**Background**

Harbour authorities and small navy units must search approaches for mines without putting a diver or a ship over them. They ask for a torpedo-shaped unmanned underwater vehicle that two people can launch from a small boat. We are a small machining and welding firm that builds marine equipment to order. We expect 12 a year, each for a single customer.

**Goals**

- Survey at 1.5 m/s for 10 hours on a mean electrical load of 110 W; reach 2.5 m/s for short runs.
- Give 70 N of thrust from rest.
- Work at 100 m, sealed to IP68. Every finished hull is tested at 15 bar.
- Float up if power fails, and be findable if it sinks.
- Charge and hand over data on deck with the hull shut.
- Work in the sea and, after re-ballasting ashore, in fresh water.

**Constraints**

- At most 2.3 m long, 0.40 m wide and 0.40 m high without its supports, and 45 kg.
- It stands on supports with no load on its steering surfaces, whose tips survive a sideways knock of 100 N.
- The sonar kit is fixed: two side-scan arrays, 476 x 25 x 21 mm over their lugs, one a side, aimed 25° to 35° below the horizontal; an acoustic transducer on the back, 43 mm across with an M16 x 1.5 stem; a Doppler log, 66 mm across, in the belly; a forward obstacle sonar, 56 mm across and 78 mm long.
- Customers' chargers suit 25.2 V batteries.
- Our lathe takes hull pieces up to 700 mm long. Twelve a year pay for no injection moulds or casting dies.
- Selling price about €120,000 without the sonar kit, of which the pieces we make may cost €20,000.

# The design

**How big, and how much power**

I start with the hull's drag. A 175 mm hull has a frontal area of 0.024 m². With a coefficient of 0.4, to allow for side arrays and a mast, drag is ½ x 1025 x 1.5² x 0.024 x 0.4 = 11 N at survey speed and 31 N at 2.5 m/s. At 1.5 m/s that is 17 W of useful work: about 33 W at the shaft with a propeller at 50%, and 44 W from the battery. The sensors and computers draw 32 W, and the modem 15 W while it sends. That leaves 19 W of the 110 W for steering, boards and losses.

Ten hours at 110 W take 1.1 kWh. Three lithium-ion packs of 25.2 V and 18 Ah hold 1.36 kWh, so a survey uses 81% of them.

The vehicle will weigh about 40 kg, so it must displace 39 litres. In a 150 mm hull that takes 39.3 / 17.7 = 2.2 m of dry tube before any taper or nose, which breaks the 2.3 m limit. A 200 mm hull has 31% more frontal area; on the same coefficient the mean load rises to about 124 W and a survey takes 91% of the packs. I take 175 mm, and the length comes out at 2,000 mm.

**A pressure hull that closes over its own wiring**

The dry hull is 1,278 mm long between tail and bow, too long for our lathe in one piece. I make three tubes of 392, 609 and 277 mm in 6061 aluminium. Wound carbon would be lighter, but needs a mandrel and gives us nothing to weld fittings to.

The wall is 5 mm. Hoop stress at 15 bar is 1.5 x 87.5 / 5 = 26 MPa. Even an endless tube would buckle only at 2E(t/D)³/(1 − ν²) = 3.9 MPa, with D = 170 mm at mid-wall, 2.6 times the test pressure. The joints use up more of the wall: 3.6 mm is left where twelve countersunk M4 screws pass through. The sea presses the tubes together with 36 kN at test, and their end faces carry it, not the screws. Two O-rings seal each joint that opens, inboard of blind screw threads.

A plain screw through a 5 mm wall would leak, so 17 blind bosses are welded in for mast, sonars and anodes. The transducer, log and depth sensor sit in turned pots, also welded from outside. Tube ends and sealing bores are finished after welding, since the heat pulls them.

The bow is flooded. Its shell carries no pressure and can be an even 5 mm skin of rotomoulded polyethylene, which the obstacle sonar looks through. Behind it a 16 mm bulkhead closes the hull. As a simply supported disc it bears 1.24 x 1.5 x (77.5/16)² = 44 MPa at test, and it is thick enough for blind threads.

Inside, three folded 5052 trays carry the electronics, and two of them have batteries below. Loose plugs at each joint would need slack cable, which a sliding tube can trap. Instead, blind-mating connectors on the trays' ends and at the mid tube's crown join as the hull closes. Leads on the trays lie in printed combs, and those on the walls in bonded clips. Power keeps mainly to port, signals to the middle and starboard.

**Turning things through a dry wall**

A propeller shaft through a rotary seal is the simple answer, but at 2,500 rpm and 10 bar the seal wears, and its failure floods the hull. I use a magnetic coupling across a closed titanium can. The can's wall is 0.9 mm, stressed to 1.5 x 14.1 / 0.9 = 24 MPa at test; its end bears about 60, against a yield of 275. The coupling slips at 2.1 N m; the motor gives 0.7 N m steadily and 1.9 N m at peak. The price is about 10 W lost in the can at full speed, an estimate. The motor sits in the aluminium tail cone, which the sea cools.

The motor's 0.7 N m at 2,500 rpm is 183 W. At 60% efficiency, the can's loss included, a duct with a free exit of 7,500 mm² gives the cube root of 4 x 1025 x 0.0075 x 110², about 72 N. An open propeller of the same size gives about 54 N. A larger open one could reach 70 N, but its bare blades would meet mooring lines and boat sides. The duct stays, with about 1.5 mm round the blades.

Four all-moving fins steer. Hard over at 2.5 m/s each bears about 30 N. If that acts at mid-chord, 17 mm behind the shaft, it needs 0.5 N m; the drive holds 1.05 N m steadily and 3.2 N m at peak. The price aim rules out sealed subsea actuators, so I use standard 40 x 20 mm servos inside the hull. They can't stand in line with the fin shafts: each is 42 mm deep to the end of its spline, so under the 45.5 mm radius of the housing its case would reach to 3.4 mm from the axis, and four cases 20 mm wide would cut into each other. They sit in a pinwheel instead, each driving its shaft through a 1:1 pair of brass gears, and the motor's cables pass through the middle.

A 100 N knock on the tip acts 107 mm outside the outer bush, and the inner pivot is 34.5 mm further in. The pivot takes 310 N and the bush 410 N. The 316 shaft is worst at the upper end of the gear's square, whose corners are turned off to 9 mm: 310 x 20.5 / 54 mm³ = 118 MPa with the fin straight, and about 150 MPa if the same knock finds it turned by 30°, against a yield of about 205.

Fins, duct, propeller and mast are printed in tough resin and painted. Moulds for twelve sets a year would eat the cost aim. The propeller's hub has a bonded steel sleeve, so that the nut clamps metal and not resin.

**Putting it together, and getting back in**

Welding comes first, then boring, a leak test and finishing; then the joint rings and bulkhead are bonded in on dowels. The tail is built from the servo frame outward. Each section is wired on the bench, and the hull is closed from tail to bow with the arming switch off. The thruster comes off with ten screws while the main hull stays shut. Charging and Ethernet share one wet-mate socket on the tail's port side.

**Floating level**

By my estimate the vehicle weighs 39.8 kg and displaces 39.3 litres. In the sea that leaves 40.3 − 39.8 = about 0.5 kg of lift. Three removable steel plates set this reserve, and weights and shims in the flooded bow set the pitch with the hull shut. The centre of gravity lies about 9 mm low, which rights the hull with up to 3.5 N m. The motor's steady 0.7 N m would heel it by 11° or so, and the separate fin drives can correct that once the vehicle is under way.

**Against the brief**

- Length 2,000 mm of 2,300, width 334 mm and height 355 mm from lower fin to mast, of 400 each: met. Mass 39.8 kg of 45: met on the estimate, to be weighed. Two people lift 20 kg each, but the model has no grips yet: lifting straps have to be chosen and tried from a small boat.
- 10 hours on 110 W and 2.5 m/s: they work out, but rest on assumed efficiencies. To be tested. At 2.5 m/s the shaft needs about 154 W and the can about 10, of 183.
- 70 N from rest: not shown, since 72 N is only 3% over, on an assumed 60%. To be tested; if it falls short, it needs a better-matched propeller or a stronger motor.
- 100 m, 15 bar and IP68: to be tested on every hull. The weak place is the weld at the transducer's opening, where I estimate 94 MPa at test against about 115 MPa for welded 6061. This thin margin, the price of having the transducer's joint below the skin, stays open: before release the stress there has to be worked out in detail, and the seat's rim thickened if it doesn't hold.
- Floating up: likely but unproven, as 0.5 kg is about 1% of the estimated weight. Each vehicle has to be weighed and its plates set, to be confirmed in a tank. There is no drop weight, so a leak of about half a litre sinks it. A beacon with its own cell then marks the place.
- Fresh water: without the three plates the lift is only about 0.1 kg, too little to count on. Which bow weights can come out too, and what that does to the pitch, has to be worked out after weighing. To be tested.
- Charging and data with the hull shut: met. 25.2 V, from seven 3.6 V cells in series: met.
- Sonar kit: all of it fits, with the arrays 32° below the horizontal, within 25° to 35°. Met.
- 100 N knock: shaft and bushes hold it in line with the shaft; the bushes bear about 8 MPa, and acetal yields at about 65. At the fin's trailing corner it twists with 5.8 N m, more than the servo can hold: not met there. Before release each fin drive needs a sprung overload clutch that gives way between the 0.5 N m of steering and the servo's 3.2 N m and re-engages at one angle only, since the fin's angle is sensed in the servo; the model that follows doesn't have it yet, and its room in the tight fin housing has still to be worked out. That case and the printed fin are to be tested.
- Supports: two acrylic cradles carry the hull, and the lower fin hangs 28 mm clear of the table. Met.
- Lathe: the longest hull piece is 609 mm, of 700. Met. No injection moulds or casting dies: met, though the nose needs a rotomould.
- Price: not costed. Before release our own pieces have to be priced against €20,000, and the vehicle against €120,000. Standard servos, printed outer pieces and laser-cut sheet serve it.

design.py (build123d, millimetres) builds the pieces and their assembly, and ends with product, the parts list, where each made piece names the folder of its shop programs. Its other words: bodies: what moves as one, the first standing still; joins: how the copies of a body hold; joints: a tree, each at 0 in the pose drawn; couples: gears, screws, belts and cables; cables: drawn only; order: each copy with the way it comes from, and how far; show: about six seconds of the product at work; yearly: how many are made in a year; spec: the ratings, loads, sizes and flows of such a product; drives: what moves each axis; balances: it walks, flies, swims or balances; tolerances: datums, sizes and fits that matter, by piece. Part 1 of 4:

FILE: design.py
"""Mine-search AUV, 2000 x 175: three sealed tubes, a flooded bow, four all-moving fins and a ducted thruster."""

import functools
import itertools
import math

from build123d import *

# Rated for 100 m of sea; each finished hull is tested at 15 bar.

# ---- Hull. Stations run along x from the end of the propeller's hub; angles run from the top toward starboard (-y).
LENGTH, HULL_R, AXIS_Z = 2000, 87.5, 195
CONE_X, HOUSING_X, SHOULDER_X, AFT_X, MID_X, FORE_X, NOSE_X = 108, 198, 299, 477, 869, 1478, 1755
CONE_END_R, CONE_ANGLE, BLEND_R = 25.5, 15, 500
NOSE_CURVE, NOSE_WALL, NOSE_SET, NOSE_SPIGOT = 170, 5, 14, 24
DRAIN_D, VENT_D = 6, 3
TAPE_X, TAPE_W, TAPE_T = 296, 20, 0.3
RING_SCREWS, RING_FIRST, SCREW_SET, SINK = 12, 15, 20, 0.2
TUBE_BORE_R, SEAL_R, BOND_R, RING_BORE_R, LINER_R = 82.5, 83, 84.5, 70, 77.5
SPIGOT_L, BOND_L, SPIGOT_GROOVES, PILOT = 46, 30, (28, 36), 0.9  # spigots 166 H8/f7
KEY_SET, KEY_L, KEY_OUT, KEY_HOLE_L, KEY_SLOT_L, KEY_PLAY = 3, 6, 2.5, 4.5, 3.5, 0.05  # a dowel clocks each bonded ring in a slot of its tube
SLIDE, BOND_GAP, PRINT_GAP, CUT_GAP = 0.04, 0.05, 0.3, 0.4  # play on the radius
GROOVES = {3.53: (4.8, 2.75), 2.5: (3.3, 1.95), 2: (2.7, 1.55), 1.5: (2.1, 1.15)}  # cord: width and depth, after ISO 3601-2
PITCH = {3: 0.5, 4: 0.7, 5: 0.8, 8: 1.25}
CLEAR = {3: 3.4, 4: 4.5, 5: 5.5}
COUNTERSUNK = {3: 6.72, 4: 8.96}  # heads, ISO 10642
TAPS = {"spigot": (4, 9.7), "lug": (4, 8.3), "housing": (4, 7.4), "boss": (4, 7.5), "seat": (3, 7), "foot": (3, 7), "rod": (3, 8), "cone": (3, 9), "motor": (3, 7),
        "fin": (3, 9.2), "servo": (4, 6.6), "post": (4, 9.5), "weight": (5, 10)}  # size and depth of the blind threads
SHOULDER_BORE_R, SHOULDER_RELIEF = 81, (36, 66, 146, 166)
HOUSING_SPIGOT_L, HOUSING_GROOVES, HOUSING_SET, HOUSING_SCREWS = 34, (16, 24), 9, 6
CONE_SCREWS, CONE_SCREW_R, CONE_FLANGE, SCALLOP_D = 10, 44, 9, 7
CONE_SPIGOT_R, CONE_SPIGOT_L, CONE_GROOVES = 40, 20, (4, 11)
CONE_KEY_L, CONE_KEY_OUT, CONE_KEY_HOLE = 14, 8, (3.1, 8.5)  # a dowel clocks the cone before its plug meets the socket
WEB_T, BOW_BORE_R = 16, 72

# ---- Fins. Heights are radii from the hull's axis.
FIN_X, FIN_TRAIL_X, FIN_TIP, TIP_CHORD, ROOT_CHORD, FIN_THICK, FIN_EDGE, FIN_GAP = 258, 200, 167, 73, 92, 0.16, 1, 3.5
FIN_ANGLES, FIN_RANGE = (0, 90, 180, 270), 30
PLUG_L, PLUG_W, PLUG_T = 17, 7, 4
SHAFT_D, SHAFT_FOOT, SHAFT_TOP, TANG_L, FIN_WEB = 10, 29.8, 135, 25, 8
COLLAR_D, COLLAR_T, SQUARE, SQUARE_D, SQUARE_L, CLIP_D, CLIP_T = 14, 2, 7, 9, 16.2, 6, 0.7  # groove for a clip DIN 6799
FLAT_TOL = 0.01  # plus or minus on each flat of the square, in the gear and on the shaft, so that any gear slides on any shaft
BUSH_D, BUSH_L, BUSH_FLANGE_D, BUSH_FLANGE_T, BUSH_FLOOR, BUSH_SEAT, SPOT_D, LAND_D = 13, 5, 16, 1.5, 47.5, 62.5, 17, 11.2
BUSH_PRESS, BUSH_PLAY, SEAL_LEAD = 0.04, 0.06, 0.4  # on the radius; pressing a bush in takes up most of its play
BACKING_PLAY, FIN_SOCKET, FIN_BORE = 0.1, 7.5, 10.5  # the fin's socket leaves over 0.25 a side for its epoxy bed
PIVOT_D, PIVOT_FOOT, PIVOT_BUSH_D, PIVOT_BUSH_L, PIVOT_SEAT = 6, 21.5, 9, 7, 29  # the shaft's inboard bearing, 34.5 from the outer one
MODULE, TEETH, BACKLASH, GEAR_Z, GEAR_W, GEAR_HUB_D, GEAR_HUB_TOP = 1, 32, 0.15, 32, 6, 14, 44.6
GEAR_PILOT_D, GEAR_PILOT_TOP, GEAR_MOUTH_D, GEAR_MOUTH_L = 11, 46.4, 9.4, 2
MESH_ANGLE = 3.5 * 360 / TEETH  # a gap of the fin gear faces the servo
SERVO_AHEAD, SERVO_ASIDE = (MODULE * TEETH * f(math.radians(MESH_ANGLE)) for f in (math.cos, math.sin))
SERVO_L, SERVO_W, SERVO_EARS, EAR_T, EAR_PITCH, EAR_ACROSS, SERVO_UP, SERVO_DOWN, SERVO_AXIS = 40.4, 20, 54.5, 2.5, 49.5, 10, 10, 26.7, 10.1
SERVO_COLLAR, SPLINE_D, SPLINE_H, SPLINE_TEETH, SPLINE_GRIP, SPLINE_ROOT_D, SPLINE_PLAY = 1.6, 5.9, 3.8, 25, 3.3, 5.4, 0.02  # 25T servo spline
EAR_Z = GEAR_Z + SPLINE_GRIP - SPLINE_H - SERVO_COLLAR - SERVO_UP
BOOT, BOOT_Z, BOOT_NOTCH_D, RIBBON = (3, 6, 4), 4 - SERVO_DOWN, 10, (1.3, 3.9)  # the servo's flat lead and its boot, on the centreline
PLATE_T, AFT_PLATE_X, FORE_PLATE_X, ARM_W, AFT_ARM = 8, 264.3, 313.3, 11.4, 30.3  # a bay of 41 for the standard 40 x 20 servo
FRAME_TUBE_D, FRAME_PILOT_D, FRAME_BORE_D, FRAME_MOUTH_D = 20, 17, 14, 15.2  # 0.3 clear of the servos' sides
FRAME_SCREW_Y, FRAME_HOLE_D, FRAME_PLAY = 56.5, 3.2, 0.03
GEAR_ROOM_X, GEAR_ROOM_R, SERVO_ROOM_X, SERVO_ROOM_R, FRAME_ROOM_R = 222, 45.5, 266, 54, 62
HOUSING_RELIEF, HOUSING_RELIEF_R = (270, 292, 301), 63
SPIDER_T, SPIDER_BOSS_W, SPIDER_ARM_W, SPIDER_SCREW_R, HEAD_ROOM = 2 * (AFT_PLATE_X - FIN_X), 14, 8, 13.5, (6, 3.3)
SPIDER_X = AFT_PLATE_X - SPIDER_T
SPIDER_KEY_R, SPIDER_KEY_ANGLE, PIN_SLIP_D = 12.5, 10, 3.03  # two dowels locate the spider on the aft servo plate
CONDUIT = 12, FRAME_BORE_D, 72  # lines the cables' passage through spider and frame

# ---- Thruster
NECK_X, NECK_D, COLLAR_END_X, DUCT_SCREW_X = 68, 44, 92, 87
DUCT_LIP, DUCT_BORE_R, DUCT_THROAT_X, DUCT_EXIT = (83, 60.5), 50, 42, (30, 51.8)
DUCT_OUTSIDE, DUCT_FLARE = ((80.5, 63), (55, 58.6), (37, 53.6), (30, 54)), ((81, 56.5), (61, DUCT_BORE_R))  # ends of arcs that blend
STRUTS, STRUT_X, STRUT_CHORD, STRUT_T, STRUT_END = 4, 75.5, 14, 5.5, 60
HUB_D, HUB_L, HUB_ROUND = 34, 66, 4
BLADES, BLADE_X, BLADE_PITCH = 5, 51, 90
BLADE_ROWS = ((14, 20, 5.5), (22, 26, 4.8), (30, 33, 4), (38, 35, 3.2), (44, 29, 2.6), (48, 14, 2))  # radius, chord, thickness
BLADE_CAMBER, BLADE_EDGE = 0.03, 0.7
NUT_SEAT_X, NUT_ROOM_D, HUB_SLEEVE_D, DRIVE_PIN_X, DRIVE_SLOT_L, PIN_D, PIN_HOLE_D, DRIVE_PIN_L = 28, 22, 14, 63, 5, 3, 2.97, 20
JOURNAL_D, SHAFT_END_X, THREAD_END_X, SHOULDER_D = 10, 14, 30, 13.5
WET_JOURNAL_D, DRY_JOURNAL_D, WET_HUB_BORE, DRY_HUB_BORE = 9.99, 10.01, 10.02, 10.03  # 10 g6 and 10 m5
BEARING_D, BEARING_W, LIP_D, WET_BEARINGS, DRY_BEARINGS = 22, 6, 19, (72, 112), (178, 216)  # 6900
NECK_SEAT_D, NECK_THREAD, FINE_PITCH, CIRCLIP_GROOVE, CIRCLIP_T = 36, 40, 1.5, 23, 1  # M40 x 1.5 and DIN 472
NECK_FLATS, NECK_FLATS_L, FLUSH_X, FLUSH_D, CHANNEL_R, CHANNEL_D = 32, 12, 102, 4, 13.5, 3
CAN_X, CAN_FLANGE_D, CAN_FLANGE_L, CAN_D, CAN_WALL, CAN_END_X, CAN_END_T, CAN_ROUND, CAN_GROOVE = 122, 36, 8, 30, 0.9, 158, 3, 2, 2.6
MAGNET_X, MAGNET_L, INNER_MAGNET, OUTER_MAGNET, ROTOR_FLANGE_L, SLEEVE_WALL, SLEEVE_END = 137, 15, (20, 26), (31, 37), 5, 0.5, 0.8
CUP_X, CUP_D, CUP_FLOOR_X, CUP_HUB_X, CUP_END_X, CUP_HUB_D, CUP_SCREW_X = 136, 42, 160, 165, 174.5, 20, 170
CUP_ROOM_X, CUP_ROOM_D, RIM_BORE, SHIELD_SCREW_R, SHIELD_D, SHIELD_T, SHIELD_DRAW = 134, 44, 57, 34.5, 78, 6, 0.8
SHIELD_FACE, BEARING_FLOAT = HOUSING_X + CONE_SPIGOT_L + SHIELD_T, 0.6  # draw and float both take a stack that is 0.45 long or short
STATOR_X, STATOR_D, STACK_L, END_TURNS, STATOR_BORE, AIR_GAP, ROTOR_BORE, ROTOR_OVER = 194, 60, 14, 4.5, 43, 0.6, 33, 2
LEAD_HOLE_R, LEAD_HOLE_D = 21.5, 12

# ---- Fittings. Heights are radii from the hull's axis.
BOSS_TOP, BOSS_SEAT, BOSS_HEAD_D, BOSS_D, BOSS_L, MOAT_D = 88, 85, 10, 8, 13, 14  # the seal weld lies in a moat, below the skin
MODEM_X, PORT_D, PORT_SCREWS, PORT_SCREW_R = 764, 96, 10, 56
FOOT_RIM, FOOT_ROUND, FOOT_TOP, FOOT_TOP_D, FOOT_COLLAR, ELEMENT_D = 89, 5, 98, 64, 2, 43
GUARD_Z, GUARD_D, GUARD_BORE, GUARD_T, ROD_D, ROD_R = 152, 66, 47, 3, 5, 28
ELEMENT_FLATS, ROD_FLATS, FLATS_L = 41, 4, 7
SEAT_D, SEAT_WELL_D, SEAT_Z, SEAT_FLOOR, PORT_RING_Z, PORT_SEAL_D, SEAT_MOUTH, WELD_GAP = 132, 122, 46, 58, 60.5, 80, 1, 0.1
FOOT_Z, PORT_GROOVE, RACE_ANGLE, RACE_DEPTH = 49.5, 51.5, -54, 3.2  # the transducer's lead lies in a race under the seat, out of the tray's way
PORT_SCREW_TIP, PORT_SCREW_LENGTHS = 52, (30, 25, 12, 12, 25)  # round each half of the ring, so that every head lies just under the skin
PORT_HOLLOW_D, STEM_D, STEM_L = 68, 16, 12  # M16 x 1.5
LOG_X, LOG_SEAT, LOG_D, LOG_T, LOG_SCREW_R, LOG_GROOVE, POT_Z, POT_D, POT_BORE = 1000, 72, 66, 12, 27, 66, 62, 78, 68
DEPTH_X, DEPTH_SCREWS, DEPTH_SCREW_R, DEPTH_HEAD_D, DEPTH_TOP = 1656, 4, 20, 14, 90
DEPTH_SEAT_D, DEPTH_WELL_D, DEPTH_SEAT_Z, DEPTH_FACE, COVER_GRIP, GLAND_D = 62, 52, 68, 80.5, 2, 10  # M10 x 1
MAST_X, MAST_TOP, MAST_ROOT, MAST_HEAD, MAST_VENT_Z = 1071, 188, (71, 31), (66, 29), 179
MAST_FOOT, MAST_FOOT_TOP, MAST_FOOT_ROUND, MAST_SCREWS, MAST_SCREW_Z = (106, 46), 99, 5, (90, 30), 93
MAST_WALL, ANTENNA_D, ANTENNA_L, SPOT_FACE, SMALL_STEM_D = 2.5, 18, 80, 86.5, 12  # M12 x 1
MAST_DRAINS, MAST_DRAIN_PITCH, MAST_DRAIN_H = 2, 24, 5  # arches under the port side of the foot
SONAR_ANGLES, CARRIER_X, CARRIER_L, CARRIER_W, CARRIER_STEP, CARRIER_TOP = (122, -122), 751, 477, 30, 100, 114
ARRAY_X, ARRAY_L, ARRAY_W, ARRAY_TOP, TONGUE_L, TONGUE_T = 768, 444, 25, 115, 19, 2.5
CARRIER_FLOOR, CARRIER_SCREWS_X, ARRAY_LUG_L, ARRAY_LUG_T, ARRAY_SCREW_Y = 94, (945, 1070, 1195), 16, 4, 9
LEAD_Z, LEAD_D, GLAND_R, GLAND_L, LEAD_NECK, ELBOW_X, ELBOW_L, ELBOW_FLANGE, ELBOW_SCREW = 100.5, 19, 6.4, 15, (1311, 1322), 1357, 23, (44, 32, 3), (34, 8.5)
ELBOW_STEM_X, ELBOW_STEM_END, ELBOW_GROOVE, ELBOW_WELL, ELBOW_FACE_RING = 1371, 79.5, 82.3, (6, 6), (15, 1.5)
ELBOW_SEAT_D, ELBOW_SEAT_HEAD_D, ELBOW_MOAT_D, ELBOW_MOUTH_D = 18, 22, 26, 13.4  # the mouth leads in at 30 degrees
SERVICE_X, SERVICE_SEAT, SERVICE_STEM_L = 462, 84.5, 14  # on the tail's port side
SERVICE = {"socket": (-60, STEM_D, FINE_PITCH, 24), "switch": (-90, SMALL_STEM_D, 1, 19), "valve": (-120, GLAND_D, 1, 19)}  # angle, thread, pitch, spot face
ANODE_XS, ANODE_ANGLE, ANODE_D, ANODE_T = (640, 1290, 1560), -150, 30, 6

# ---- Inside
SHEET, TRAY_W, DECK_Z, WALL_TOP = 2, 128, -10, 22
DOCK_XS, DOCK, DOCK_GAP, DOCK_NOSE, DOCK_PIN, DOCK_PIN_Y, DOCK_SCREW_Y = (914, 1139), (24, 90, 22), 1, (8, 60, 12), (5, 18), 38, 30
AFT_TRAY, NAV_TRAY, BATTERY_TRAY = (524, DOCK_XS[0] - 2), (DOCK_XS[0] + 2, DOCK_XS[1] - 2), (DOCK_XS[1] + 2, 1718)
LUG_L, LUG_H, LUG_T, LUG_Z, LUG_REACH, LUG_SCREW_Y, LUG_SCREW_PITCH = 30, 32, 5, 3, 79, 74.5, 22
SLOT_L, SLOT_H, SLOT_PITCH, CABLE_HOLE_D = 30, 12, 42, 12
UNITS = {"Thruster driver": (575, 22, 70, 36, 22), "Servo converter": (575, -22, 70, 30, 18), "Modem electronics": (1515, 0, 110, 60, 24),
         "Inertial unit": (1026, 29, 60, 60, 30), "Radio receiver": (1026, -31, 80, 56, 22), "Mission computer": (1258, 0, 116, 76, 30),
         "Sonar processor": (1387, 0, 130, 76, 28)}  # x, y, length, width, height
UNIT_INSET, SOCKET_H = 5, 3
PACK_XS, PACK_L, PACK_R, PACK_PAD, PACK_SCREWS, PACK_LEAD = (1286, 1580, 683), 280, 68.5, 3, (240, 106), (90, 49)
SADDLE_XS, SADDLE_T, SADDLE_ARC, LIMBER_R = (765, 1160, 1690), 10, 80, 5
POWER_BOARD, CONTROL_BOARD, BOARD_T, BOARD_INSET, POWER_X, CONTROL_X, STANDOFF_D, STANDOFF_L = (130, 96), (90, 96), 1.6, 5, 682, 800, 4.2, 10
PROBE, PROBE_PLUG_X, PROBE_XS, PROBE_TURNS = (40, 14), -14, (405, 800, 1100, 1600), (180, 180, 0, 0)  # the first lies in the tail's sump
POWER_PLUGS = {"pack 1": (28, 41), "pack 2": (44, 41), "pack 3": (12, 41), "sonar": (60, 28), "modem": (60, 19), "radio": (60, 10), "12 V": (59, 0), "control": (57, -29),
               "driver": (-54, 30), "charge": (-57, 15), "converter": (-57, -4), "switch": (-57, -21)}
DRIVE_FUSE = (1, 15)
CONTROL_PLUGS = {"servo 1": (-38, -30), "servo 2": (-38, -18), "servo 3": (-38, -6), "servo 4": (-38, 6), "servo supply": (-37, 24), "supply": (-14, 40), "driver": (6, 40),
                 "leak 1": (-21, -40), "leak 2": (-7, -40), "leak 3": (7, -40), "leak 4": (21, -40), "depth": (38, -20), "computer": (38, 4)}
POST_L, POSTS, BRACKET_T, COMPASS_Z, COMPASS_SCREW_Y, BOW_SONAR_D, BOW_SONAR_L, BOW_SONAR_SCREW_R = 40, (72, 24), 3, 44, 13, 56, 78, 20
ANODE_AT, BEACON_AT, BOW_SOCKETS = (-56, 0), (58, 0), ((42, 40), (-42, 40))  # y and z on the bulkhead
BEACON, BOW_PLUG_D, BOW_PLUG_L, BOW_SOCKET_L, BOW_NOSE_L, BOW_PASS_D = (26, 64, 5, 8), 16, 34, 12, 8, 18  # the bracket's holes pass the plugs
# The ballast lies by the centre of buoyancy and sets the reserve; all of it comes out for fresh water. Weights and shims in the flooded bow set the pitch, with the hull shut.
BALLAST, BALLAST_T, BALLAST_R, BALLAST_TOP, BALLAST_STUD, BALLAST_STUD_L = 3, 4, 81, -20, (37, -65), 40
WEIGHTS, WEIGHT_T, SHIMS, SHIM_T, WEIGHT_R, WEIGHT_TOP, WEIGHT_STUD, WEIGHT_STUD_L = 10, 4, 5, 0.5, 70, -29, (24, -44), 75

# ---- Harness
LINK_L, LINK_GAP, LINK_NOSE_L, LINK_NOSE_H, LINK_SEAT, LINK_SCREW_Y, LINK_PIN = 13.5, 0.7, 7, 8, 6, 15, (4, 12)  # small blind-mate connectors
THRUSTER_LINK = {"width": 40, "from": -7, "to": 7, "nose": 18, "nose z": 0, "screw z": 0, "pins": ()}
CROWN_LINK = {"width": 44, "from": 55, "to": 78, "nose": 20, "nose z": 62, "screw z": 73, "pins": (-16.5, 16.5)}
SHOE_W, SHOE_T, SHOE_Z = 48, 12, 68
HARNESS_Z, CROSSING_Z, LOOM_XS, LOOM_R = 33, 38, (370, 420), 5.5
LANES = ((49, 5, "pack 1"), (41, 5, "pack 2", "pack 3", "phases"), (33, 3, "driver", "log"), (27, 3, "sonar"), (21, 3, "modem"), (15, 4, "charge", "servo supply"),
         (9, 3, "hall", "radio", "inertial", "bow 1"), (3, 3, "12 V"), (-3, 3, "depth"), (-9, 3, "antenna", "position", "bow 2"), (-15, 3, "computer", "messages"),
         (-21, 3, "switch", "leak 4"), *[(3 * k - 37.5, RIBBON[0], f"servo {k}") for k in range(1, 5)], (-39, 3, "leak 1", "transducer"),
         (-46, 4, "ethernet"))  # y, size of lead, and the leads that use it one after another
COMB_XS, COMB_T, COMB_BAR, COMB_LEG, COMB_SCREW_Y = (531, 665, 815, 982, 1071, 1207, 1319, 1442, 1575), 6, (27, 37.5), (50.5, 57.5), 54
COMB_SCREW, COMB_HEAD_D, COMB_PILOT, COMB_PLAY, COMB_GATE = (3, 12), 6, 2.3, 0.2, 0.75  # a gate is that share of its lead
HOLDER_W, HOLDER_L, HOLDER_T, HOLDER_Z, WALL_LEAD_D = 10, 6, 1.2, 3.2, 3  # bonded clips
RISER_XS = {"leak 2": 829, "leak 3": 1056, "leak 4": 1570, "log": LOG_X}  # where these leads climb the wall
HOLDERS = {"leak 1": [(476, 125, 90)], "transducer": [(822, 50, 0), (846, 46, 0), (895, 38, 0)], "antenna": [(1015, 0, 180)], "depth": [(1600, 0, 180), (1530, 0, 180)],
           "leak 2": [*[(RISER_XS["leak 2"], angle, 90) for angle in (150, 118, 86)], (900, 54, 0)],
           "leak 3": [*[(RISER_XS["leak 3"], angle, 90) for angle in (150, 115, 80, 45)], (1000, 22, 180)],
           "leak 4": [*[(RISER_XS["leak 4"], angle, 90) for angle in (150, 115, 80, 45)], (1530, 18, 180)],
           "log": [(RISER_XS["log"], angle, -90) for angle in (-120, -85, -50)],
           **{f"array {k}": [(ELBOW_STEM_X, side * angle, side * 90) for angle in (98, 68, 38)] for k, side in ((1, 1), (2, -1))},
           **{f"bow {k}": [(1675, side * 36, 180), (1610, side * 24, 180), (1530, side * 9, 180)] for k, side in ((1, -1), (2, 1))}}  # station, angle, heading

# ---- Cradles
CRADLE_XS, CRADLE_W, CRADLE_T, CRADLE_FOOT, HORN_DROP, CRADLE_HOLE_X = (480, 1618), 200, 10, 80, 10, 27
TENON_W, TENON_Y = 30, 60

UP = (Align.CENTER, Align.CENTER, Align.MIN)
DOWN = (Align.CENTER, Align.CENTER, Align.MAX)
SLOPE = math.tan(math.radians(CONE_ANGLE))
BLEND_START_R = HULL_R - BLEND_R * (1 - math.cos(math.radians(CONE_ANGLE)))
BLEND_START_X = CONE_X + (BLEND_START_R - CONE_END_R) / SLOPE
BLEND_END_X = BLEND_START_X + BLEND_R * math.sin(math.radians(CONE_ANGLE))


def skin_r(x):
    """Radius of the tail at a station."""
    if x <= BLEND_START_X:
        return CONE_END_R + (x - CONE_X) * SLOPE
    return HULL_R - BLEND_R + math.sqrt(BLEND_R**2 - max(BLEND_END_X - x, 0) ** 2)


def radial(x, angle, r=0):
    """A place on the hull, with z pointing out and x forward."""
    return Pos(x, 0, 0) * Rot(angle, 0, 0) * Pos(0, 0, r)


def axial(x, y=0, z=0, way=1):
    """A place with z pointing forward (1) or aft (-1)."""
    return Pos(x, y, z) * Rot(0, 90 * way, 0)


def ring_of(x, r, count=RING_SCREWS, first=RING_FIRST):
    return [radial(x, first + k * 360 / count, r) for k in range(count)]


def circle_of(x, r, count, way, first=0):
    return [Rot(first + k * 360 / count, 0, 0) * axial(x, 0, r, way) for k in range(count)]


def round_port(r, count):
    """Evenly round a port in the hull's back, the first forward."""
    return [tuple(Vector(r, 0).rotate(Axis.Z, k * 360 / count))[:2] for k in range(count)]


def corners(length, width):
    return [(a * length / 2, b * width / 2) for a in (-1, 1) for b in (-1, 1)]


def profile(*points, origin=0, plane=Plane.XY, rounds=()):
    """Half section of a turned piece through (along, radius) or (along, radius, chamfer); rounds are (along, radius, fillet); Plane.ZX for one along z."""
    with BuildSketch(plane) as half:
        Polygon(*[(p[0] - origin, p[1]) for p in points], align=None)
        for along, r, size in (p for p in points if len(p) == 3):
            chamfer(half.vertices().sort_by_distance((along - origin, r, 0))[0], size)
        for along, r, size in rounds:
            fillet(half.vertices().sort_by_distance((along - origin, r, 0))[0], size)
    return half.sketch


def groove(start, bore_r, cord, **where):
    """Half section of an O-ring's groove in a spigot."""
    width, depth = GROOVES[cord]
    return profile((start, bore_r - depth), (start + width, bore_r - depth), (start + width, bore_r + 1), (start, bore_r + 1), **where)


def spigot_end(x, r, way=1):
    """The 15 degree lead-in at the end of a spigot."""
    return [(x - way * 3, r), (x, r - 0.8)][::way]


def mouth(x, r, way=1):
    """The lead-in of a sealing bore, from its end face inward."""
    return [(x, r + 0.8), (x + way * 3, r)]


def stepped_spigot(x, r, length, screw_set):
    """A spigot from its shoulder on: a pilot that takes the radial screws, then a smaller land for the O-rings."""
    step = x + screw_set + 3.5
    return [(x, r + PILOT - SLIDE), (step, r + PILOT - SLIDE, 0.4), (step, r - SLIDE), *spigot_end(x + length, r - SLIDE)]


def stepped_mouth(x, r, screw_set, way=1):
    """The bore for it: wide until past the screw holes, whose edges would cut the O-rings."""
    return [(x, r + PILOT, 0.5), (x + way * (screw_set + 4), r + PILOT), (x + way * (screw_set + 7), r)]


def tail_outline(extra=0):
    with BuildSketch() as half:
        with BuildLine():
            Polyline((BLEND_END_X, HULL_R + extra), (MID_X, HULL_R + extra), (MID_X, 0), (CONE_X, 0), (CONE_X, CONE_END_R + extra), (BLEND_START_X, BLEND_START_R + extra))
            RadiusArc((BLEND_START_X, BLEND_START_R + extra), (BLEND_END_X, HULL_R + extra), BLEND_R)
        make_face()
    return half.sketch


def tail_section(origin, *points):
    """Half section of a tail shell: what the skin leaves of the profile."""
    with BuildSketch() as half:
        add(profile(*points, origin=origin))
        add(Pos(-origin, 0) * tail_outline(), mode=Mode.INTERSECT)
    return half.sketch


def tapped(size, depth):
    """A blind thread, drilled two pitches deeper."""
    CounterBoreHole((size - PITCH[size]) / 2, size / 2, depth, depth + 2 * PITCH[size])


def countersunk(size, depth, sink=SINK):
    CounterSinkHole(CLEAR[size] / 2, COUNTERSUNK[size] / 2 + sink, depth, 90)


# ---- Hole patterns, each in its piece's coordinates
SPIGOT_HOLES = lambda seam: ring_of(seam + SCREW_SET, SEAL_R + PILOT - SLIDE)
LUG_HOLES = lambda face, way=1: [axial(face, y, LUG_Z + z, way) for y, z in corners(2 * LUG_SCREW_Y, LUG_SCREW_PITCH)]
HOUSING_SKIN = skin_r(SHOULDER_X + HOUSING_SET)
HOUSING_HOLES = lambda seam, r: ring_of(seam + HOUSING_SET, r, HOUSING_SCREWS, 30)
CONE_HOLES = lambda x: circle_of(x, CONE_SCREW_R, CONE_SCREWS, -1)
CONE_KEY = lambda x, way: circle_of(x, CONE_SCREW_R, 1, way, 180 / CONE_SCREWS)[0]
FRAME_HOLES = lambda x: [Rot(a, 0, 0) * axial(x, FRAME_SCREW_Y, EAR_Z - ARM_W / 2) for a in FIN_ANGLES]
SHIELD_HOLES = lambda x: circle_of(x, SHIELD_SCREW_R, 4, 1, 45)
SPIDER_HOLES = lambda x: circle_of(x, SPIDER_SCREW_R, 4, -1, 45)
SPIDER_KEYS = lambda x: circle_of(x, SPIDER_KEY_R, 2, 1, SPIDER_KEY_ANGLE)
BOOT_NOTCHES = [Rot(a, 0, 0) * axial(PLATE_T, SERVO_ASIDE, EAR_Z + BOOT_Z) for a in FIN_ANGLES]
LINK_HOLES = lambda link: [(side * LINK_SCREW_Y, link["screw z"]) for side in (-1, 1)]
EAR_HOLES = lambda x, z=EAR_Z: [Rot(a, 0, 0) * Pos(x, SERVO_ASIDE + side * EAR_ACROSS / 2, z) for a in FIN_ANGLES for side in (-1, 1)]
EAR_XS = [FIN_X + SERVO_AHEAD + SERVO_L / 2 - SERVO_AXIS + side * EAR_PITCH / 2 for side in (-1, 1)]
MAST_BOSSES = [Pos(MAST_X + x, y, BOSS_TOP) for x, y in corners(*MAST_SCREWS)]
CARRIER_BOSSES = [radial(x, a, BOSS_TOP) for a in SONAR_ANGLES for x in CARRIER_SCREWS_X]
ELBOW_BOSSES = [radial(ELBOW_X + ELBOW_SCREW[0], a, BOSS_TOP) * Pos(0, side * ELBOW_SCREW[1]) for a in SONAR_ANGLES for side in (-1, 1)]
ANODE_BOSSES = [radial(x, ANODE_ANGLE, BOSS_TOP) for x in ANODE_XS]
BOSSES = MAST_BOSSES + CARRIER_BOSSES + ELBOW_BOSSES + ANODE_BOSSES
KEY_HOLE = radial(-KEY_SET, 180, BOND_R - BOND_GAP)
ARRAY_HOLES = [(ARRAY_X + ARRAY_L / 2 + x, y) for x, y in corners(ARRAY_L + ARRAY_LUG_L, 2 * ARRAY_SCREW_Y)]
ROD_PLACES = corners(ROD_R * math.sqrt(2), ROD_R * math.sqrt(2))
PORT_HOLES, COVER_HOLES = round_port(PORT_SCREW_R, PORT_SCREWS), round_port(DEPTH_SCREW_R, DEPTH_SCREWS)
PORT_HOLES_FOR = lambda length: [p for p, screw in zip(PORT_HOLES, 2 * PORT_SCREW_LENGTHS) if screw == length]
LOG_HOLES, LOG_KEY = corners(LOG_SCREW_R * math.sqrt(2), LOG_SCREW_R * math.sqrt(2)), (LOG_SCREW_R, 0)
BOW_SONAR_HOLES = corners(BOW_SONAR_SCREW_R * math.sqrt(2), BOW_SONAR_SCREW_R * math.sqrt(2))
COMPASS_HOLES = [(side * COMPASS_SCREW_Y, COMPASS_Z) for side in (-1, 1)]
WEIGHT_HOLES, BALLAST_HOLES = ([(side * y, z) for side in (-1, 1)] for y, z in (WEIGHT_STUD, BALLAST_STUD))
BOW_LEADS = [(0, 0), (0, COMPASS_Z)]
NOSE_DRAINS, NOSE_VENT = [radial(x, 180, HULL_R) for x in (36, 56, 76)], radial(36, -8, HULL_R)


def bosses_between(start, end):
    """The bosses of one tube, in its coordinates."""
    return [Pos(-start, 0, 0) * p for p in BOSSES if start < p.position.X < end]


def board_holes(size):
    return corners(size[0] - 2 * BOARD_INSET, size[1] - 2 * BOARD_INSET)


def unit_holes(name):
    x, y, length, width, _ = UNITS[name]
    return [(x + a, y + b) for a, b in corners(length - 2 * UNIT_INSET, width - 2 * UNIT_INSET)]


STANDOFF_PLACES = [(x + a, b) for x, size in ((POWER_X, POWER_BOARD), (CONTROL_X, CONTROL_BOARD)) for a, b in board_holes(size)]
DOCK_HOLES = [(x + way * (DOCK_GAP + DOCK[0]) / 2, side * DOCK_SCREW_Y) for x in DOCK_XS for way in (-1, 1) for side in (-1, 1)]
PACK_HOLES = [(x + a, b) for x in PACK_XS for a, b in corners(*PACK_SCREWS)]
PACK_LEADS = [(x + way * PACK_LEAD[0], PACK_LEAD[1]) for x, way in zip(PACK_XS, (1, 1, -1))]
COMB_HOLES = [(x, side * COMB_SCREW_Y) for x in COMB_XS for side in (-1, 1)]
COMB_SINKS = lambda start, end: [Pos(x - start, y) * Rot(180, 0, 0) for x, y in COMB_HOLES if start < x < end]
DECK_HOLES = ([(*p, CLEAR[3]) for name in UNITS for p in unit_holes(name)] + [(*p, CLEAR[3]) for p in DOCK_HOLES] + [(*p, STANDOFF_D) for p in STANDOFF_PLACES]
              + [(*p, CLEAR[5]) for p in PACK_HOLES] + [(*p, CABLE_HOLE_D) for p in PACK_LEADS])
LUG_FACES = [(AFT_X + SPIGOT_L, 1), (MID_X + SPIGOT_L, 1), (FORE_X - SPIGOT_L, -1)]


# ---- Hull
def nose_mouth():
    """The bore that slips over the bulkhead."""
    seat = SEAL_R + PRINT_GAP
    return [(0, seat + 1), (1, seat), (NOSE_SPIGOT + 2, seat), (NOSE_SPIGOT + 6, HULL_R - NOSE_WALL)]


def make_nose_shell():
    """The obstacle sonar's dome: one even, solid skin of polyethylene, which passes sound nearly as the sea does.

    It floods through its drains, and the air leaves by the vent."""
    start = LENGTH - NOSE_CURVE - NOSE_X
    with BuildPart() as nose:
        with BuildSketch():
            with BuildLine():
                for wall in (0, NOSE_WALL):
                    EllipticalCenterArc((start, 0), NOSE_CURVE - wall, HULL_R - wall, start_angle=0, arc_size=90)
                Line((start + NOSE_CURVE - NOSE_WALL, 0), (start + NOSE_CURVE, 0))
                Polyline((start, HULL_R), (0, HULL_R), *nose_mouth(), (start, HULL_R - NOSE_WALL))
            make_face()
        revolve(axis=Axis.X)
        with Locations(*ring_of(NOSE_SET, HULL_R)):
            countersunk(4, 8)
        with Locations(*NOSE_DRAINS):
            Hole(DRAIN_D / 2, 8)
        with Locations(NOSE_VENT):
            Hole(VENT_D / 2, 8)
    return nose.part


def make_front_bulkhead():
    with BuildPart() as bulkhead:
        revolve(profile((-WEB_T, 0), (-WEB_T, LINER_R), (-BOND_L, LINER_R), (-BOND_L, BOND_R - BOND_GAP, 0.8), (0, BOND_R - BOND_GAP), (0, SEAL_R - SLIDE),
                        (NOSE_SPIGOT, SEAL_R - SLIDE, 1), (NOSE_SPIGOT, BOW_BORE_R, 0.5), (0, BOW_BORE_R), (0, 0)), Axis.X)
        with Locations(*ring_of(NOSE_SET, SEAL_R)):
            Hole(2, 12)
        with Locations(*[axial(0, *p) for p in (*corners(*POSTS), ANODE_AT)]):
            tapped(*TAPS["post"])
        with Locations(*[axial(0, *p) for p in (*WEIGHT_HOLES, BEACON_AT)]):
            tapped(*TAPS["weight"])
        with Locations(*[axial(0, *p) for p in BOW_SOCKETS]):
            Hole(GLAND_D / 2, WEB_T + 1)
        with Locations(KEY_HOLE):
            Hole(PIN_HOLE_D / 2, KEY_HOLE_L)
    return bulkhead.part


def tube_section(length, aft, fore):
    """Half section of a hull tube; each end is bored to take a sealing spigot or a bonded ring."""
    def end(kind, x, way):
        if kind == "seal":
            return [*stepped_mouth(x, SEAL_R, SCREW_SET, way), (x + way * (SPIGOT_L + 2), SEAL_R), (x + way * (SPIGOT_L + 2), TUBE_BORE_R)]
        return [(x, BOND_R, 0.5), (x + way * BOND_L, BOND_R), (x + way * BOND_L, TUBE_BORE_R)]
    return profile((length, HULL_R), (0, HULL_R), *end(aft, 0, 1), *end(fore, length, -1)[::-1])


def key_slot(end):
    """What a tube's end loses to the dowel of its ring"""
    with BuildPart(mode=Mode.PRIVATE) as slot:
        with BuildSketch(Plane(radial(end, 180, BOND_R - 1))):
            SlotCenterToCenter(2 * KEY_SLOT_L, PIN_D + KEY_PLAY)
        extrude(amount=HULL_R + 2 - BOND_R)
    return slot.part


def boss_seat():
    CounterBoreHole(BOSS_D / 2, MOAT_D / 2, BOSS_TOP - BOSS_SEAT, BOSS_L)


def make_fore_tube():
    with BuildPart() as tube:
        revolve(tube_section(NOSE_X - FORE_X, "bond", "bond"), Axis.X)
        add([key_slot(0), key_slot(NOSE_X - FORE_X)], mode=Mode.SUBTRACT)
        with Locations(*bosses_between(FORE_X, NOSE_X)):
            boss_seat()
        with Locations(radial(DEPTH_X - FORE_X, 0, HULL_R)):
            Hole(DEPTH_SEAT_D / 2, HULL_R - DEPTH_SEAT_Z)
    return tube.part


def make_mid_tube():
    length = FORE_X - MID_X
    with BuildPart() as tube:
        revolve(tube_section(length, "seal", "seal"), Axis.X)
        with Locations(*ring_of(SCREW_SET, HULL_R), *ring_of(length - SCREW_SET, HULL_R)):
            countersunk(4, 8)
        with Locations(*bosses_between(MID_X, FORE_X)):
            boss_seat()
        with Locations((-MID_X, 0, 0)):
            with Locations(radial(MAST_X, 0, HULL_R)):
                CounterBoreHole(SMALL_STEM_D / 2, ANTENNA_D / 2 + 0.5, HULL_R - SPOT_FACE, 10)
            with Locations(*[radial(ELBOW_STEM_X, a, BOSS_TOP) for a in SONAR_ANGLES]):
                CounterBoreHole(ELBOW_SEAT_D / 2, ELBOW_MOAT_D / 2, BOSS_TOP - BOSS_SEAT, BOSS_L)
            with Locations(radial(LOG_X, 180, HULL_R)):
                Hole(POT_D / 2, HULL_R - POT_Z)
    return tube.part


def make_aft_tube():
    with BuildPart() as tube:
        revolve(tube_section(MID_X - AFT_X, "seal", "bond"), Axis.X)
        add(key_slot(MID_X - AFT_X), mode=Mode.SUBTRACT)
        with Locations(*bosses_between(AFT_X, MID_X)):
            boss_seat()
        with Locations(*ring_of(SCREW_SET, HULL_R)):
            countersunk(4, 8)
        with Locations(radial(MODEM_X - AFT_X, 0, HULL_R)):
            Hole(SEAT_D / 2, HULL_R - SEAT_Z)
    return tube.part


def make_joint_ring():
    with BuildPart() as ring:
        revolve(profile((-BOND_L, LINER_R), (-BOND_L, BOND_R - BOND_GAP, 0.8), (0, BOND_R - BOND_GAP), *stepped_spigot(0, SEAL_R, SPIGOT_L, SCREW_SET),
                        (SPIGOT_L, RING_BORE_R, 0.5), (10, RING_BORE_R), (10 - (LINER_R - RING_BORE_R), LINER_R)), Axis.X)
        for x in SPIGOT_GROOVES:
            revolve(groove(x, SEAL_R, 3.53), Axis.X, mode=Mode.SUBTRACT)
        with Locations(*SPIGOT_HOLES(0)):
            tapped(*TAPS["spigot"])
        with Locations(*LUG_HOLES(SPIGOT_L)):
            tapped(*TAPS["lug"])
        with Locations(*[axial(SPIGOT_L, *p) for p in LINK_HOLES(CROWN_LINK)]):
            tapped(*TAPS["seat"])
        with Locations(*[axial(SPIGOT_L, *p) for p in BALLAST_HOLES]):
            tapped(*TAPS["weight"])
        with Locations(KEY_HOLE):
            Hole(PIN_HOLE_D / 2, KEY_HOLE_L)
    return ring.part


def make_tail_shoulder():
    seam = AFT_X - SHOULDER_X
    a, b, c, d = (SHOULDER_X + x for x in SHOULDER_RELIEF)
    with BuildPart() as shoulder:
        revolve(tail_section(SHOULDER_X, (SHOULDER_X, HULL_R + 1), (AFT_X, HULL_R + 1), *stepped_spigot(AFT_X, SEAL_R, SPIGOT_L, SCREW_SET),
                             (AFT_X + SPIGOT_L, RING_BORE_R, 0.5), (d, RING_BORE_R), (c, SHOULDER_BORE_R), (b, SHOULDER_BORE_R), (a, RING_BORE_R),
                             *stepped_mouth(SHOULDER_X, RING_BORE_R, HOUSING_SET)[::-1]), Axis.X)
        for x in SPIGOT_GROOVES:
            revolve(groove(seam + x, SEAL_R, 3.53), Axis.X, mode=Mode.SUBTRACT)
        with Locations(*SPIGOT_HOLES(seam)):
            tapped(*TAPS["spigot"])
        with Locations(*LUG_HOLES(seam + SPIGOT_L)):
            tapped(*TAPS["lug"])
        with Locations(*HOUSING_HOLES(0, HOUSING_SKIN + 1.5)):  # under the tape
            countersunk(4, 12, 2.5)
        for angle, stem_d, _, spot_d in SERVICE.values():
            with Locations(radial(SERVICE_X - SHOULDER_X, angle, HULL_R)):
                CounterBoreHole(stem_d / 2, spot_d / 2, HULL_R - SERVICE_SEAT, 20)
    return shoulder.part


def make_fin_housing():
    seam, end = SHOULDER_X - HOUSING_X, SHOULDER_X + HOUSING_SPIGOT_L
    a, b, c = HOUSING_RELIEF
    with BuildPart() as housing:
        revolve(tail_section(HOUSING_X, (HOUSING_X, HULL_R), (SHOULDER_X, HULL_R), *stepped_spigot(SHOULDER_X, RING_BORE_R, HOUSING_SPIGOT_L, HOUSING_SET),
                             (end, FRAME_ROOM_R, 0.5), (FORE_PLATE_X, FRAME_ROOM_R), (FORE_PLATE_X, SERVO_ROOM_R),
                             (c, SERVO_ROOM_R), (b, HOUSING_RELIEF_R), (a, HOUSING_RELIEF_R), (a, SERVO_ROOM_R), (SERVO_ROOM_X, SERVO_ROOM_R), (SERVO_ROOM_X, GEAR_ROOM_R, 0.5),
                             (GEAR_ROOM_X, GEAR_ROOM_R), (GEAR_ROOM_X, CONE_SPIGOT_R), *mouth(HOUSING_X, CONE_SPIGOT_R)[::-1]), Axis.X)
        for x in HOUSING_GROOVES:
            revolve(groove(seam + x, RING_BORE_R, 3.53), Axis.X, mode=Mode.SUBTRACT)
        with Locations(*[radial(FIN_X - HOUSING_X, a, BUSH_SEAT) for a in FIN_ANGLES]):
            Cylinder(SPOT_D / 2, 10, align=UP, mode=Mode.SUBTRACT)
            CounterBoreHole(LAND_D / 2, BUSH_D / 2, BUSH_SEAT - BUSH_FLOOR, 22)
            CounterSinkHole(BUSH_D / 2, BUSH_D / 2 + SEAL_LEAD, 1, 90)
        with Locations(*HOUSING_HOLES(seam, RING_BORE_R + PILOT - SLIDE)):
            tapped(*TAPS["housing"])
        with Locations(*CONE_HOLES(0), *FRAME_HOLES(FORE_PLATE_X - HOUSING_X)):
            tapped(*TAPS["cone"])
        with Locations(CONE_KEY(0, -1)):
            Hole(PIN_HOLE_D / 2, CONE_KEY_L - CONE_KEY_OUT + 1)
    return housing.part


def make_tail_cone():
    """Holds the stator, so that the sea cools the motor."""
    seam, end, flange = HOUSING_X - CONE_X, HOUSING_X + CONE_SPIGOT_L, CAN_X + CAN_FLANGE_L
    with BuildPart() as cone:
        revolve(tail_section(CONE_X, (CONE_X, HULL_R), (HOUSING_X, HULL_R), (HOUSING_X, CONE_SPIGOT_R - SLIDE), *spigot_end(end, CONE_SPIGOT_R - SLIDE),
                             (end, STATOR_D / 2 + 0.025, 0.5), (DRY_BEARINGS[0], STATOR_D / 2 + 0.025),
                             (DRY_BEARINGS[0], CUP_ROOM_D / 2), (CUP_ROOM_X, CUP_ROOM_D / 2), (CUP_ROOM_X, CAN_D / 2 + 0.5), (flange, CAN_D / 2 + 0.5),
                             (flange, CAN_FLANGE_D / 2), (CAN_X + 1.4, CAN_FLANGE_D / 2), (CAN_X, CAN_FLANGE_D / 2 + 0.8), (CAN_X, NECK_THREAD / 2), (CONE_X, NECK_THREAD / 2)), Axis.X)
        for x in CONE_GROOVES:
            revolve(groove(seam + x, CONE_SPIGOT_R, 2.5), Axis.X, mode=Mode.SUBTRACT)
        with Locations(*CONE_HOLES(seam - CONE_FLANGE)):
            Cylinder(SCALLOP_D / 2, 40, align=UP, mode=Mode.SUBTRACT)
            Hole(CLEAR[3] / 2, CONE_FLANGE + 1)
        with Locations(*SHIELD_HOLES(end - CONE_X)):
            tapped(*TAPS["motor"])
        with Locations(CONE_KEY(seam, 1)):
            Hole(CONE_KEY_HOLE[0] / 2, CONE_KEY_HOLE[1])
    return cone.part


def make_joint_tape():
    with BuildPart() as tape:
        with BuildSketch():
            add(Pos(-TAPE_X, 0) * tail_outline(TAPE_T))
            add(Pos(-TAPE_X, 0) * tail_outline(), mode=Mode.SUBTRACT)
            Rectangle(TAPE_W, 2 * HULL_R, align=Align.MIN, mode=Mode.INTERSECT)
        revolve(axis=Axis.X)
    return tape.part


def make_hull_boss():  # a blind thread for the thin wall
    head = BOSS_SEAT - BOSS_TOP
    with BuildPart() as boss:
        revolve(profile((0, 0), (0, BOSS_HEAD_D / 2), (head, BOSS_HEAD_D / 2), (head, BOSS_D / 2 - SLIDE), (-BOSS_L, BOSS_D / 2 - SLIDE, 0.5), (-BOSS_L, 0), plane=Plane.ZX))
        tapped(*TAPS["boss"])
    return boss.part


def elbow_seat_section(plane=Plane.XY):
    r = ELBOW_SEAT_D / 2 - SLIDE
    return profile((BOSS_TOP, 0), (BOSS_TOP, ELBOW_SEAT_HEAD_D / 2), (BOSS_SEAT, ELBOW_SEAT_HEAD_D / 2), (BOSS_SEAT, r), (ELBOW_STEM_END, r, 0.5), (ELBOW_STEM_END, 0),
                   origin=BOSS_TOP, plane=plane)


def make_elbow_seat():  # welded in like a boss: a bore 8.5 long for the elbow's stem seal, and a flat for its face seal
    with BuildPart() as seat:
        revolve(elbow_seat_section(Plane.ZX))
        CounterSinkHole(SMALL_STEM_D / 2, ELBOW_MOUTH_D / 2, BOSS_L, 60)
    return seat.part


def saddle(floor):
    """What lies inside the hull's skin, seen from a piece whose underside is at that height."""
    return Pos(0, 0, -floor) * Rot(0, 90, 0) * Cylinder(HULL_R, 2 * SEAT_D, mode=Mode.PRIVATE)


def port_seat_section(bore_d, plane=Plane.XY):
    r = SEAT_D / 2 - WELD_GAP
    return profile((SEAT_Z, bore_d / 2), (SEAT_Z, r, 1), (HULL_R, r), (HULL_R, SEAT_WELL_D / 2), (SEAT_FLOOR, SEAT_WELL_D / 2), (SEAT_FLOOR, bore_d / 2), origin=SEAT_Z, plane=plane)


def make_port_seat():  # a pot, set through the wall and welded from outside, in a vee that the bead fills flush; its threads are blind
    with BuildPart() as seat:
        revolve(port_seat_section(PORT_SEAL_D, Plane.ZX))
        add(saddle(SEAT_Z), mode=Mode.INTERSECT)
        with Locations((0, 0, SEAT_FLOOR - SEAT_Z)):
            CounterSinkHole(PORT_SEAL_D / 2 - 1, PORT_SEAL_D / 2 + SEAT_MOUTH, 1, 60)
            with Locations(*PORT_HOLES):
                tapped(*TAPS["seat"])
        with Locations(Rot(0, 0, RACE_ANGLE)):
            Box(SEAT_D, WALL_LEAD_D, RACE_DEPTH, align=(Align.MIN, Align.CENTER, Align.MIN), mode=Mode.SUBTRACT)
    return seat.part

def cover_section(floor, unit_d, well_d, plane=Plane.XY):
    """Of a ring that fills a well round the unit that stands in it."""
    inside, outside = unit_d / 2 + PRINT_GAP, well_d / 2 - PRINT_GAP
    return profile((floor, inside), (floor, outside), (HULL_R, outside), (HULL_R, inside), origin=floor, plane=plane)


def make_port_ring():
    """Clamps the flange of the transducer's foot, flush with the skin, and lifts out so that the well can be rinsed."""
    with BuildPart() as ring:
        revolve(cover_section(PORT_RING_Z, PORT_D, SEAT_WELL_D, Plane.ZX))
        add(saddle(PORT_RING_Z), mode=Mode.INTERSECT)
        for length in sorted(set(PORT_SCREW_LENGTHS)):
            with Locations(*[(*p, HULL_R - PORT_RING_Z) for p in PORT_HOLES_FOR(length)]):
                CounterBoreHole(CLEAR[3] / 2, HEAD_ROOM[0] / 2, HULL_R - PORT_SCREW_TIP - length)
    return ring.part


def sensor_seat_section(plane=Plane.XY):
    r = DEPTH_SEAT_D / 2 - WELD_GAP
    return profile((DEPTH_SEAT_Z, 0), (DEPTH_SEAT_Z, r, 1), (HULL_R, r), (HULL_R, DEPTH_WELL_D / 2), (DEPTH_FACE, DEPTH_WELL_D / 2), (DEPTH_FACE, 0), origin=DEPTH_SEAT_Z, plane=plane)


def make_sensor_seat():  # a pot, welded from outside like the port seat
    with BuildPart() as seat:
        revolve(sensor_seat_section(Plane.ZX))
        add(saddle(DEPTH_SEAT_Z), mode=Mode.INTERSECT)
        with Locations((0, 0, DEPTH_FACE - DEPTH_SEAT_Z)):
            Hole(GLAND_D / 2)
            with Locations(*COVER_HOLES):
                tapped(*TAPS["seat"])
    return seat.part


def make_sensor_cover():
    """Fairs the depth sensor's well, so that the flow doesn't falsify its reading."""
    with BuildPart() as cover:
        revolve(cover_section(DEPTH_FACE, DEPTH_HEAD_D, DEPTH_WELL_D, Plane.ZX))
        add(saddle(DEPTH_FACE), mode=Mode.INTERSECT)
        with Locations(*[(*p, HULL_R - DEPTH_FACE) for p in COVER_HOLES]):
            CounterBoreHole(CLEAR[3] / 2, HEAD_ROOM[0] / 2, HULL_R - DEPTH_FACE - COVER_GRIP)
    return cover.part


def log_holder_section(plane=Plane.XY):
    return profile((POT_Z, 0), (POT_Z, POT_D / 2 - WELD_GAP, 1), (HULL_R, POT_D / 2 - WELD_GAP), (HULL_R, POT_BORE / 2), (LOG_SEAT, POT_BORE / 2), (LOG_SEAT, 0), origin=POT_Z, plane=plane)


def make_log_holder():  # a pot, welded in flush with the belly; its dowel points the log's beams along the hull
    with BuildPart() as holder:
        revolve(log_holder_section(Plane.ZX))
        add(saddle(POT_Z), mode=Mode.INTERSECT)
        with Locations((0, 0, LOG_SEAT - POT_Z)):
            CounterSinkHole(STEM_D / 2, STEM_D / 2 + 2 * SEAL_LEAD, STEM_L, 90)
            with Locations(*LOG_HOLES):
                tapped(*TAPS["foot"])
            with Locations(LOG_KEY):
                Hole(PIN_HOLE_D / 2, KEY_HOLE_L)
    return holder.part


def make_transducer_foot():
    """A sealing spigot, a flange that the sea presses on to the port seat, then the part that shows, and a threaded web for the transducer's stem."""
    spigot, flange, web, blend = PORT_SEAL_D / 2 - SLIDE, SEAT_WELL_D / 2 - PRINT_GAP, FOOT_TOP - STEM_L, FOOT_TOP - FOOT_COLLAR
    with BuildPart() as foot:
        revolve(profile((FOOT_Z, PORT_HOLLOW_D / 2, 1), (FOOT_Z, spigot, 0.5), (SEAT_FLOOR, spigot), (SEAT_FLOOR, flange), (PORT_RING_Z, flange), (PORT_RING_Z, PORT_D / 2),
                        (FOOT_RIM, PORT_D / 2), (blend, FOOT_TOP_D / 2), (FOOT_TOP, FOOT_TOP_D / 2), (FOOT_TOP, STEM_D / 2), (web, STEM_D / 2), (web, PORT_HOLLOW_D / 2),
                        origin=FOOT_Z, plane=Plane.ZX, rounds=[(FOOT_RIM, PORT_D / 2, FOOT_ROUND), (blend, FOOT_TOP_D / 2, FOOT_COLLAR)]))
        revolve(groove(PORT_GROOVE, PORT_SEAL_D / 2, 2.5, origin=FOOT_Z, plane=Plane.ZX), mode=Mode.SUBTRACT)
        with Locations(*[(*p, FOOT_TOP - FOOT_Z) for p in ROD_PLACES]):
            tapped(*TAPS["foot"])
        with Locations(*PORT_HOLES):
            Hole(CLEAR[3] / 2)
    return foot.part


def spanner_flats(across, start, length):
    """What a round piece along z loses to two flats."""
    with BuildPart(mode=Mode.PRIVATE) as waste:
        with Locations((-across, 0, start), (across, 0, start)):
            Box(across, 2 * across, length, align=UP)
    return waste.part


def make_guard_rod():
    with BuildPart() as rod:
        revolve(profile((-6, 0), (-6, 1.5, 0.4), (-1.1, 1.5), (-1.1, 1.15), (0, 1.15), (0, ROD_D / 2), (GUARD_Z - FOOT_TOP, ROD_D / 2), (GUARD_Z - FOOT_TOP, 0), plane=Plane.ZX))
        add(spanner_flats(ROD_FLATS, 0, FLATS_L), mode=Mode.SUBTRACT)
        with Locations((0, 0, GUARD_Z - FOOT_TOP)):
            tapped(*TAPS["rod"])
    return rod.part


def make_guard_ring():
    with BuildPart() as ring:
        with BuildSketch():
            Circle(GUARD_D / 2)
            Circle(GUARD_BORE / 2, mode=Mode.SUBTRACT)
        extrude(amount=GUARD_T)
        with Locations(*[(*p, GUARD_T) for p in ROD_PLACES]):
            countersunk(3, GUARD_T, 0)
    return ring.part


def diamond(z, size, wall=0):
    """Section of the mast: its trailing edge stands upright."""
    length, width = size
    middle = (length - MAST_ROOT[0]) / 2
    with BuildSketch(Plane.XY.offset(z - BOSS_TOP)) as section:
        Polygon((middle - length / 2, -3.5), (middle, -width / 2), (middle + length / 2, -3.5), (middle + length / 2, 3.5), (middle, width / 2), (middle - length / 2, 3.5), align=None)
        fillet(section.vertices(), 4)
        if wall:
            offset(amount=-wall)
    return section.sketch


def make_mast():
    """A fairing that floods round the antenna, and drains as it surfaces."""
    with BuildPart() as mast:
        with BuildSketch(Plane.XY.offset(MAST_FOOT_TOP - BOSS_TOP)):
            RectangleRounded(*MAST_FOOT, 7)
        extrude(amount=-18)
        fillet(mast.edges().group_by(Axis.Z)[-1], MAST_FOOT_ROUND)
        loft([diamond(MAST_FOOT_TOP, MAST_ROOT), diamond(MAST_TOP, MAST_HEAD)])
        fillet(mast.edges().group_by(Axis.Z)[-1], 3)
        loft([diamond(BOSS_SEAT - 4, MAST_ROOT, MAST_WALL), diamond(MAST_TOP - 4, MAST_HEAD, MAST_WALL)], mode=Mode.SUBTRACT)
        with Locations((0, 0, -BOSS_TOP)):
            Cylinder(HULL_R + PRINT_GAP, 2 * MAST_FOOT[0], rotation=(0, 90, 0), mode=Mode.SUBTRACT)
        with Locations(*corners(*MAST_SCREWS)):
            Cylinder(MOAT_D / 2, 10, align=DOWN, mode=Mode.SUBTRACT)  # clears the boss and its weld
            with Locations((0, 0, MAST_FOOT_TOP - BOSS_TOP)):
                CounterBoreHole(CLEAR[4] / 2, 4, MAST_FOOT_TOP - MAST_SCREW_Z, 12)
        with Locations(Pos((MAST_HEAD[0] - MAST_ROOT[0]) / 2, 0, MAST_VENT_Z - BOSS_TOP) * Rot(90, 0, 0)):
            Hole(1.75, MAST_ROOT[1])
        with BuildSketch(Plane.XZ):  # drains
            with Locations((0, SPOT_FACE - BOSS_TOP)), GridLocations(MAST_DRAIN_PITCH, 0, MAST_DRAINS, 1):
                SlotOverall(2 * MAST_DRAIN_H, DRAIN_D, rotation=90)
        extrude(amount=-MAST_FOOT[1], mode=Mode.SUBTRACT)
    return mast.part


def make_sonar_carrier():
    with BuildPart() as carrier:
        with BuildSketch(Plane.XZ):
            Rectangle(CARRIER_L + TONGUE_L, TONGUE_T, align=Align.MIN)
            Rectangle(CARRIER_L, CARRIER_STEP - BOSS_TOP, align=Align.MIN)
            with Locations((ARRAY_X - CARRIER_X, 0)):
                Rectangle(ARRAY_L, CARRIER_TOP - BOSS_TOP, align=Align.MIN)
        extrude(amount=CARRIER_W / 2, both=True)
        with Locations((CARRIER_L / 2, 0, CARRIER_FLOOR - BOSS_TOP)):
            Box(2 * CARRIER_L, ARRAY_W + 0.2, CARRIER_TOP, align=UP, mode=Mode.SUBTRACT)
        with Locations((-CARRIER_X, 0, CARRIER_FLOOR - BOSS_TOP)):
            with Locations(*[(x, 0) for x in CARRIER_SCREWS_X]):
                countersunk(4, 8)
            with Locations(*ARRAY_HOLES):
                Hole(1.5, 8)
    return carrier.part


# ---- Fins and their drives
def half_thickness(f, thickness, edge):
    """Of a NACA four-digit section with a blunt trailing edge, at a fraction of its chord."""
    return 5 * thickness * (0.2969 * math.sqrt(f) - 0.126 * f - 0.3516 * f**2 + 0.2843 * f**3 - 0.1036 * f**4) + f * edge / 2


def foil(place, chord, thickness, edge, camber=0):
    """A section with its trailing edge at the place, its nose along x and its hump toward y."""
    side = lambda way: [(chord * (1 - f), 4 * camber * chord * f * (1 - f) + way * half_thickness(f, thickness, edge)) for f in (1, 0.8, 0.6, 0.4, 0.25, 0.12, 0.05, 0.012)]
    with BuildSketch(Plane(place)) as section:
        with BuildLine():
            outline = Spline(*side(1), (chord, 0), *side(-1)[::-1])
            Line(outline @ 1, outline @ 0)
        make_face()
    return section.sketch


def aerofoil(z):
    """The fin's section at a height, about its shaft: NACA 0016."""
    root = skin_r(FIN_TRAIL_X) + FIN_GAP + ROOT_CHORD * SLOPE
    chord = TIP_CHORD + (ROOT_CHORD - TIP_CHORD) * (FIN_TIP - z) / (FIN_TIP - root)
    return foil(Pos(FIN_TRAIL_X - FIN_X, 0, z - SHAFT_TOP), chord, FIN_THICK * chord, FIN_EDGE)


def make_fin():
    heel = skin_r(FIN_TRAIL_X) + FIN_GAP
    with BuildPart() as fin:
        loft([aerofoil(heel - 2), aerofoil(FIN_TIP)])
        with Locations(Pos(FIN_TRAIL_X - FIN_X, 0, heel - SHAFT_TOP) * Rot(0, -CONE_ANGLE, 0)):  # the root follows the cone
            Box(4 * ROOT_CHORD, ROOT_CHORD, ROOT_CHORD, align=DOWN, mode=Mode.SUBTRACT)
        Box(FIN_SOCKET, FIN_SOCKET, TANG_L - 1, align=DOWN, mode=Mode.SUBTRACT)  # bedded with epoxy on the shaft's waxed square, so that the print leaves no play
        with Locations((0, 0, 1 - TANG_L)):
            Cylinder(FIN_BORE / 2, SHAFT_TOP, align=DOWN, mode=Mode.SUBTRACT)
        with Locations((0, 0, FIN_TIP - SHAFT_TOP)):
            CounterBoreHole(CLEAR[3] / 2, 3.1, FIN_TIP - SHAFT_TOP - FIN_WEB, FIN_TIP - SHAFT_TOP + 1)
        with BuildSketch(Plane.XY.offset(FIN_TIP - SHAFT_TOP)):
            with Locations((-2, 0)):
                SlotOverall(PLUG_L, PLUG_W)
        extrude(amount=-PLUG_T, mode=Mode.SUBTRACT)
    return fin.part


def make_fin_plug():
    with BuildPart() as plug:
        with BuildSketch():
            SlotOverall(PLUG_L + 0.6, PLUG_W + 0.6)
        extrude(amount=PLUG_T)
    return plug.part
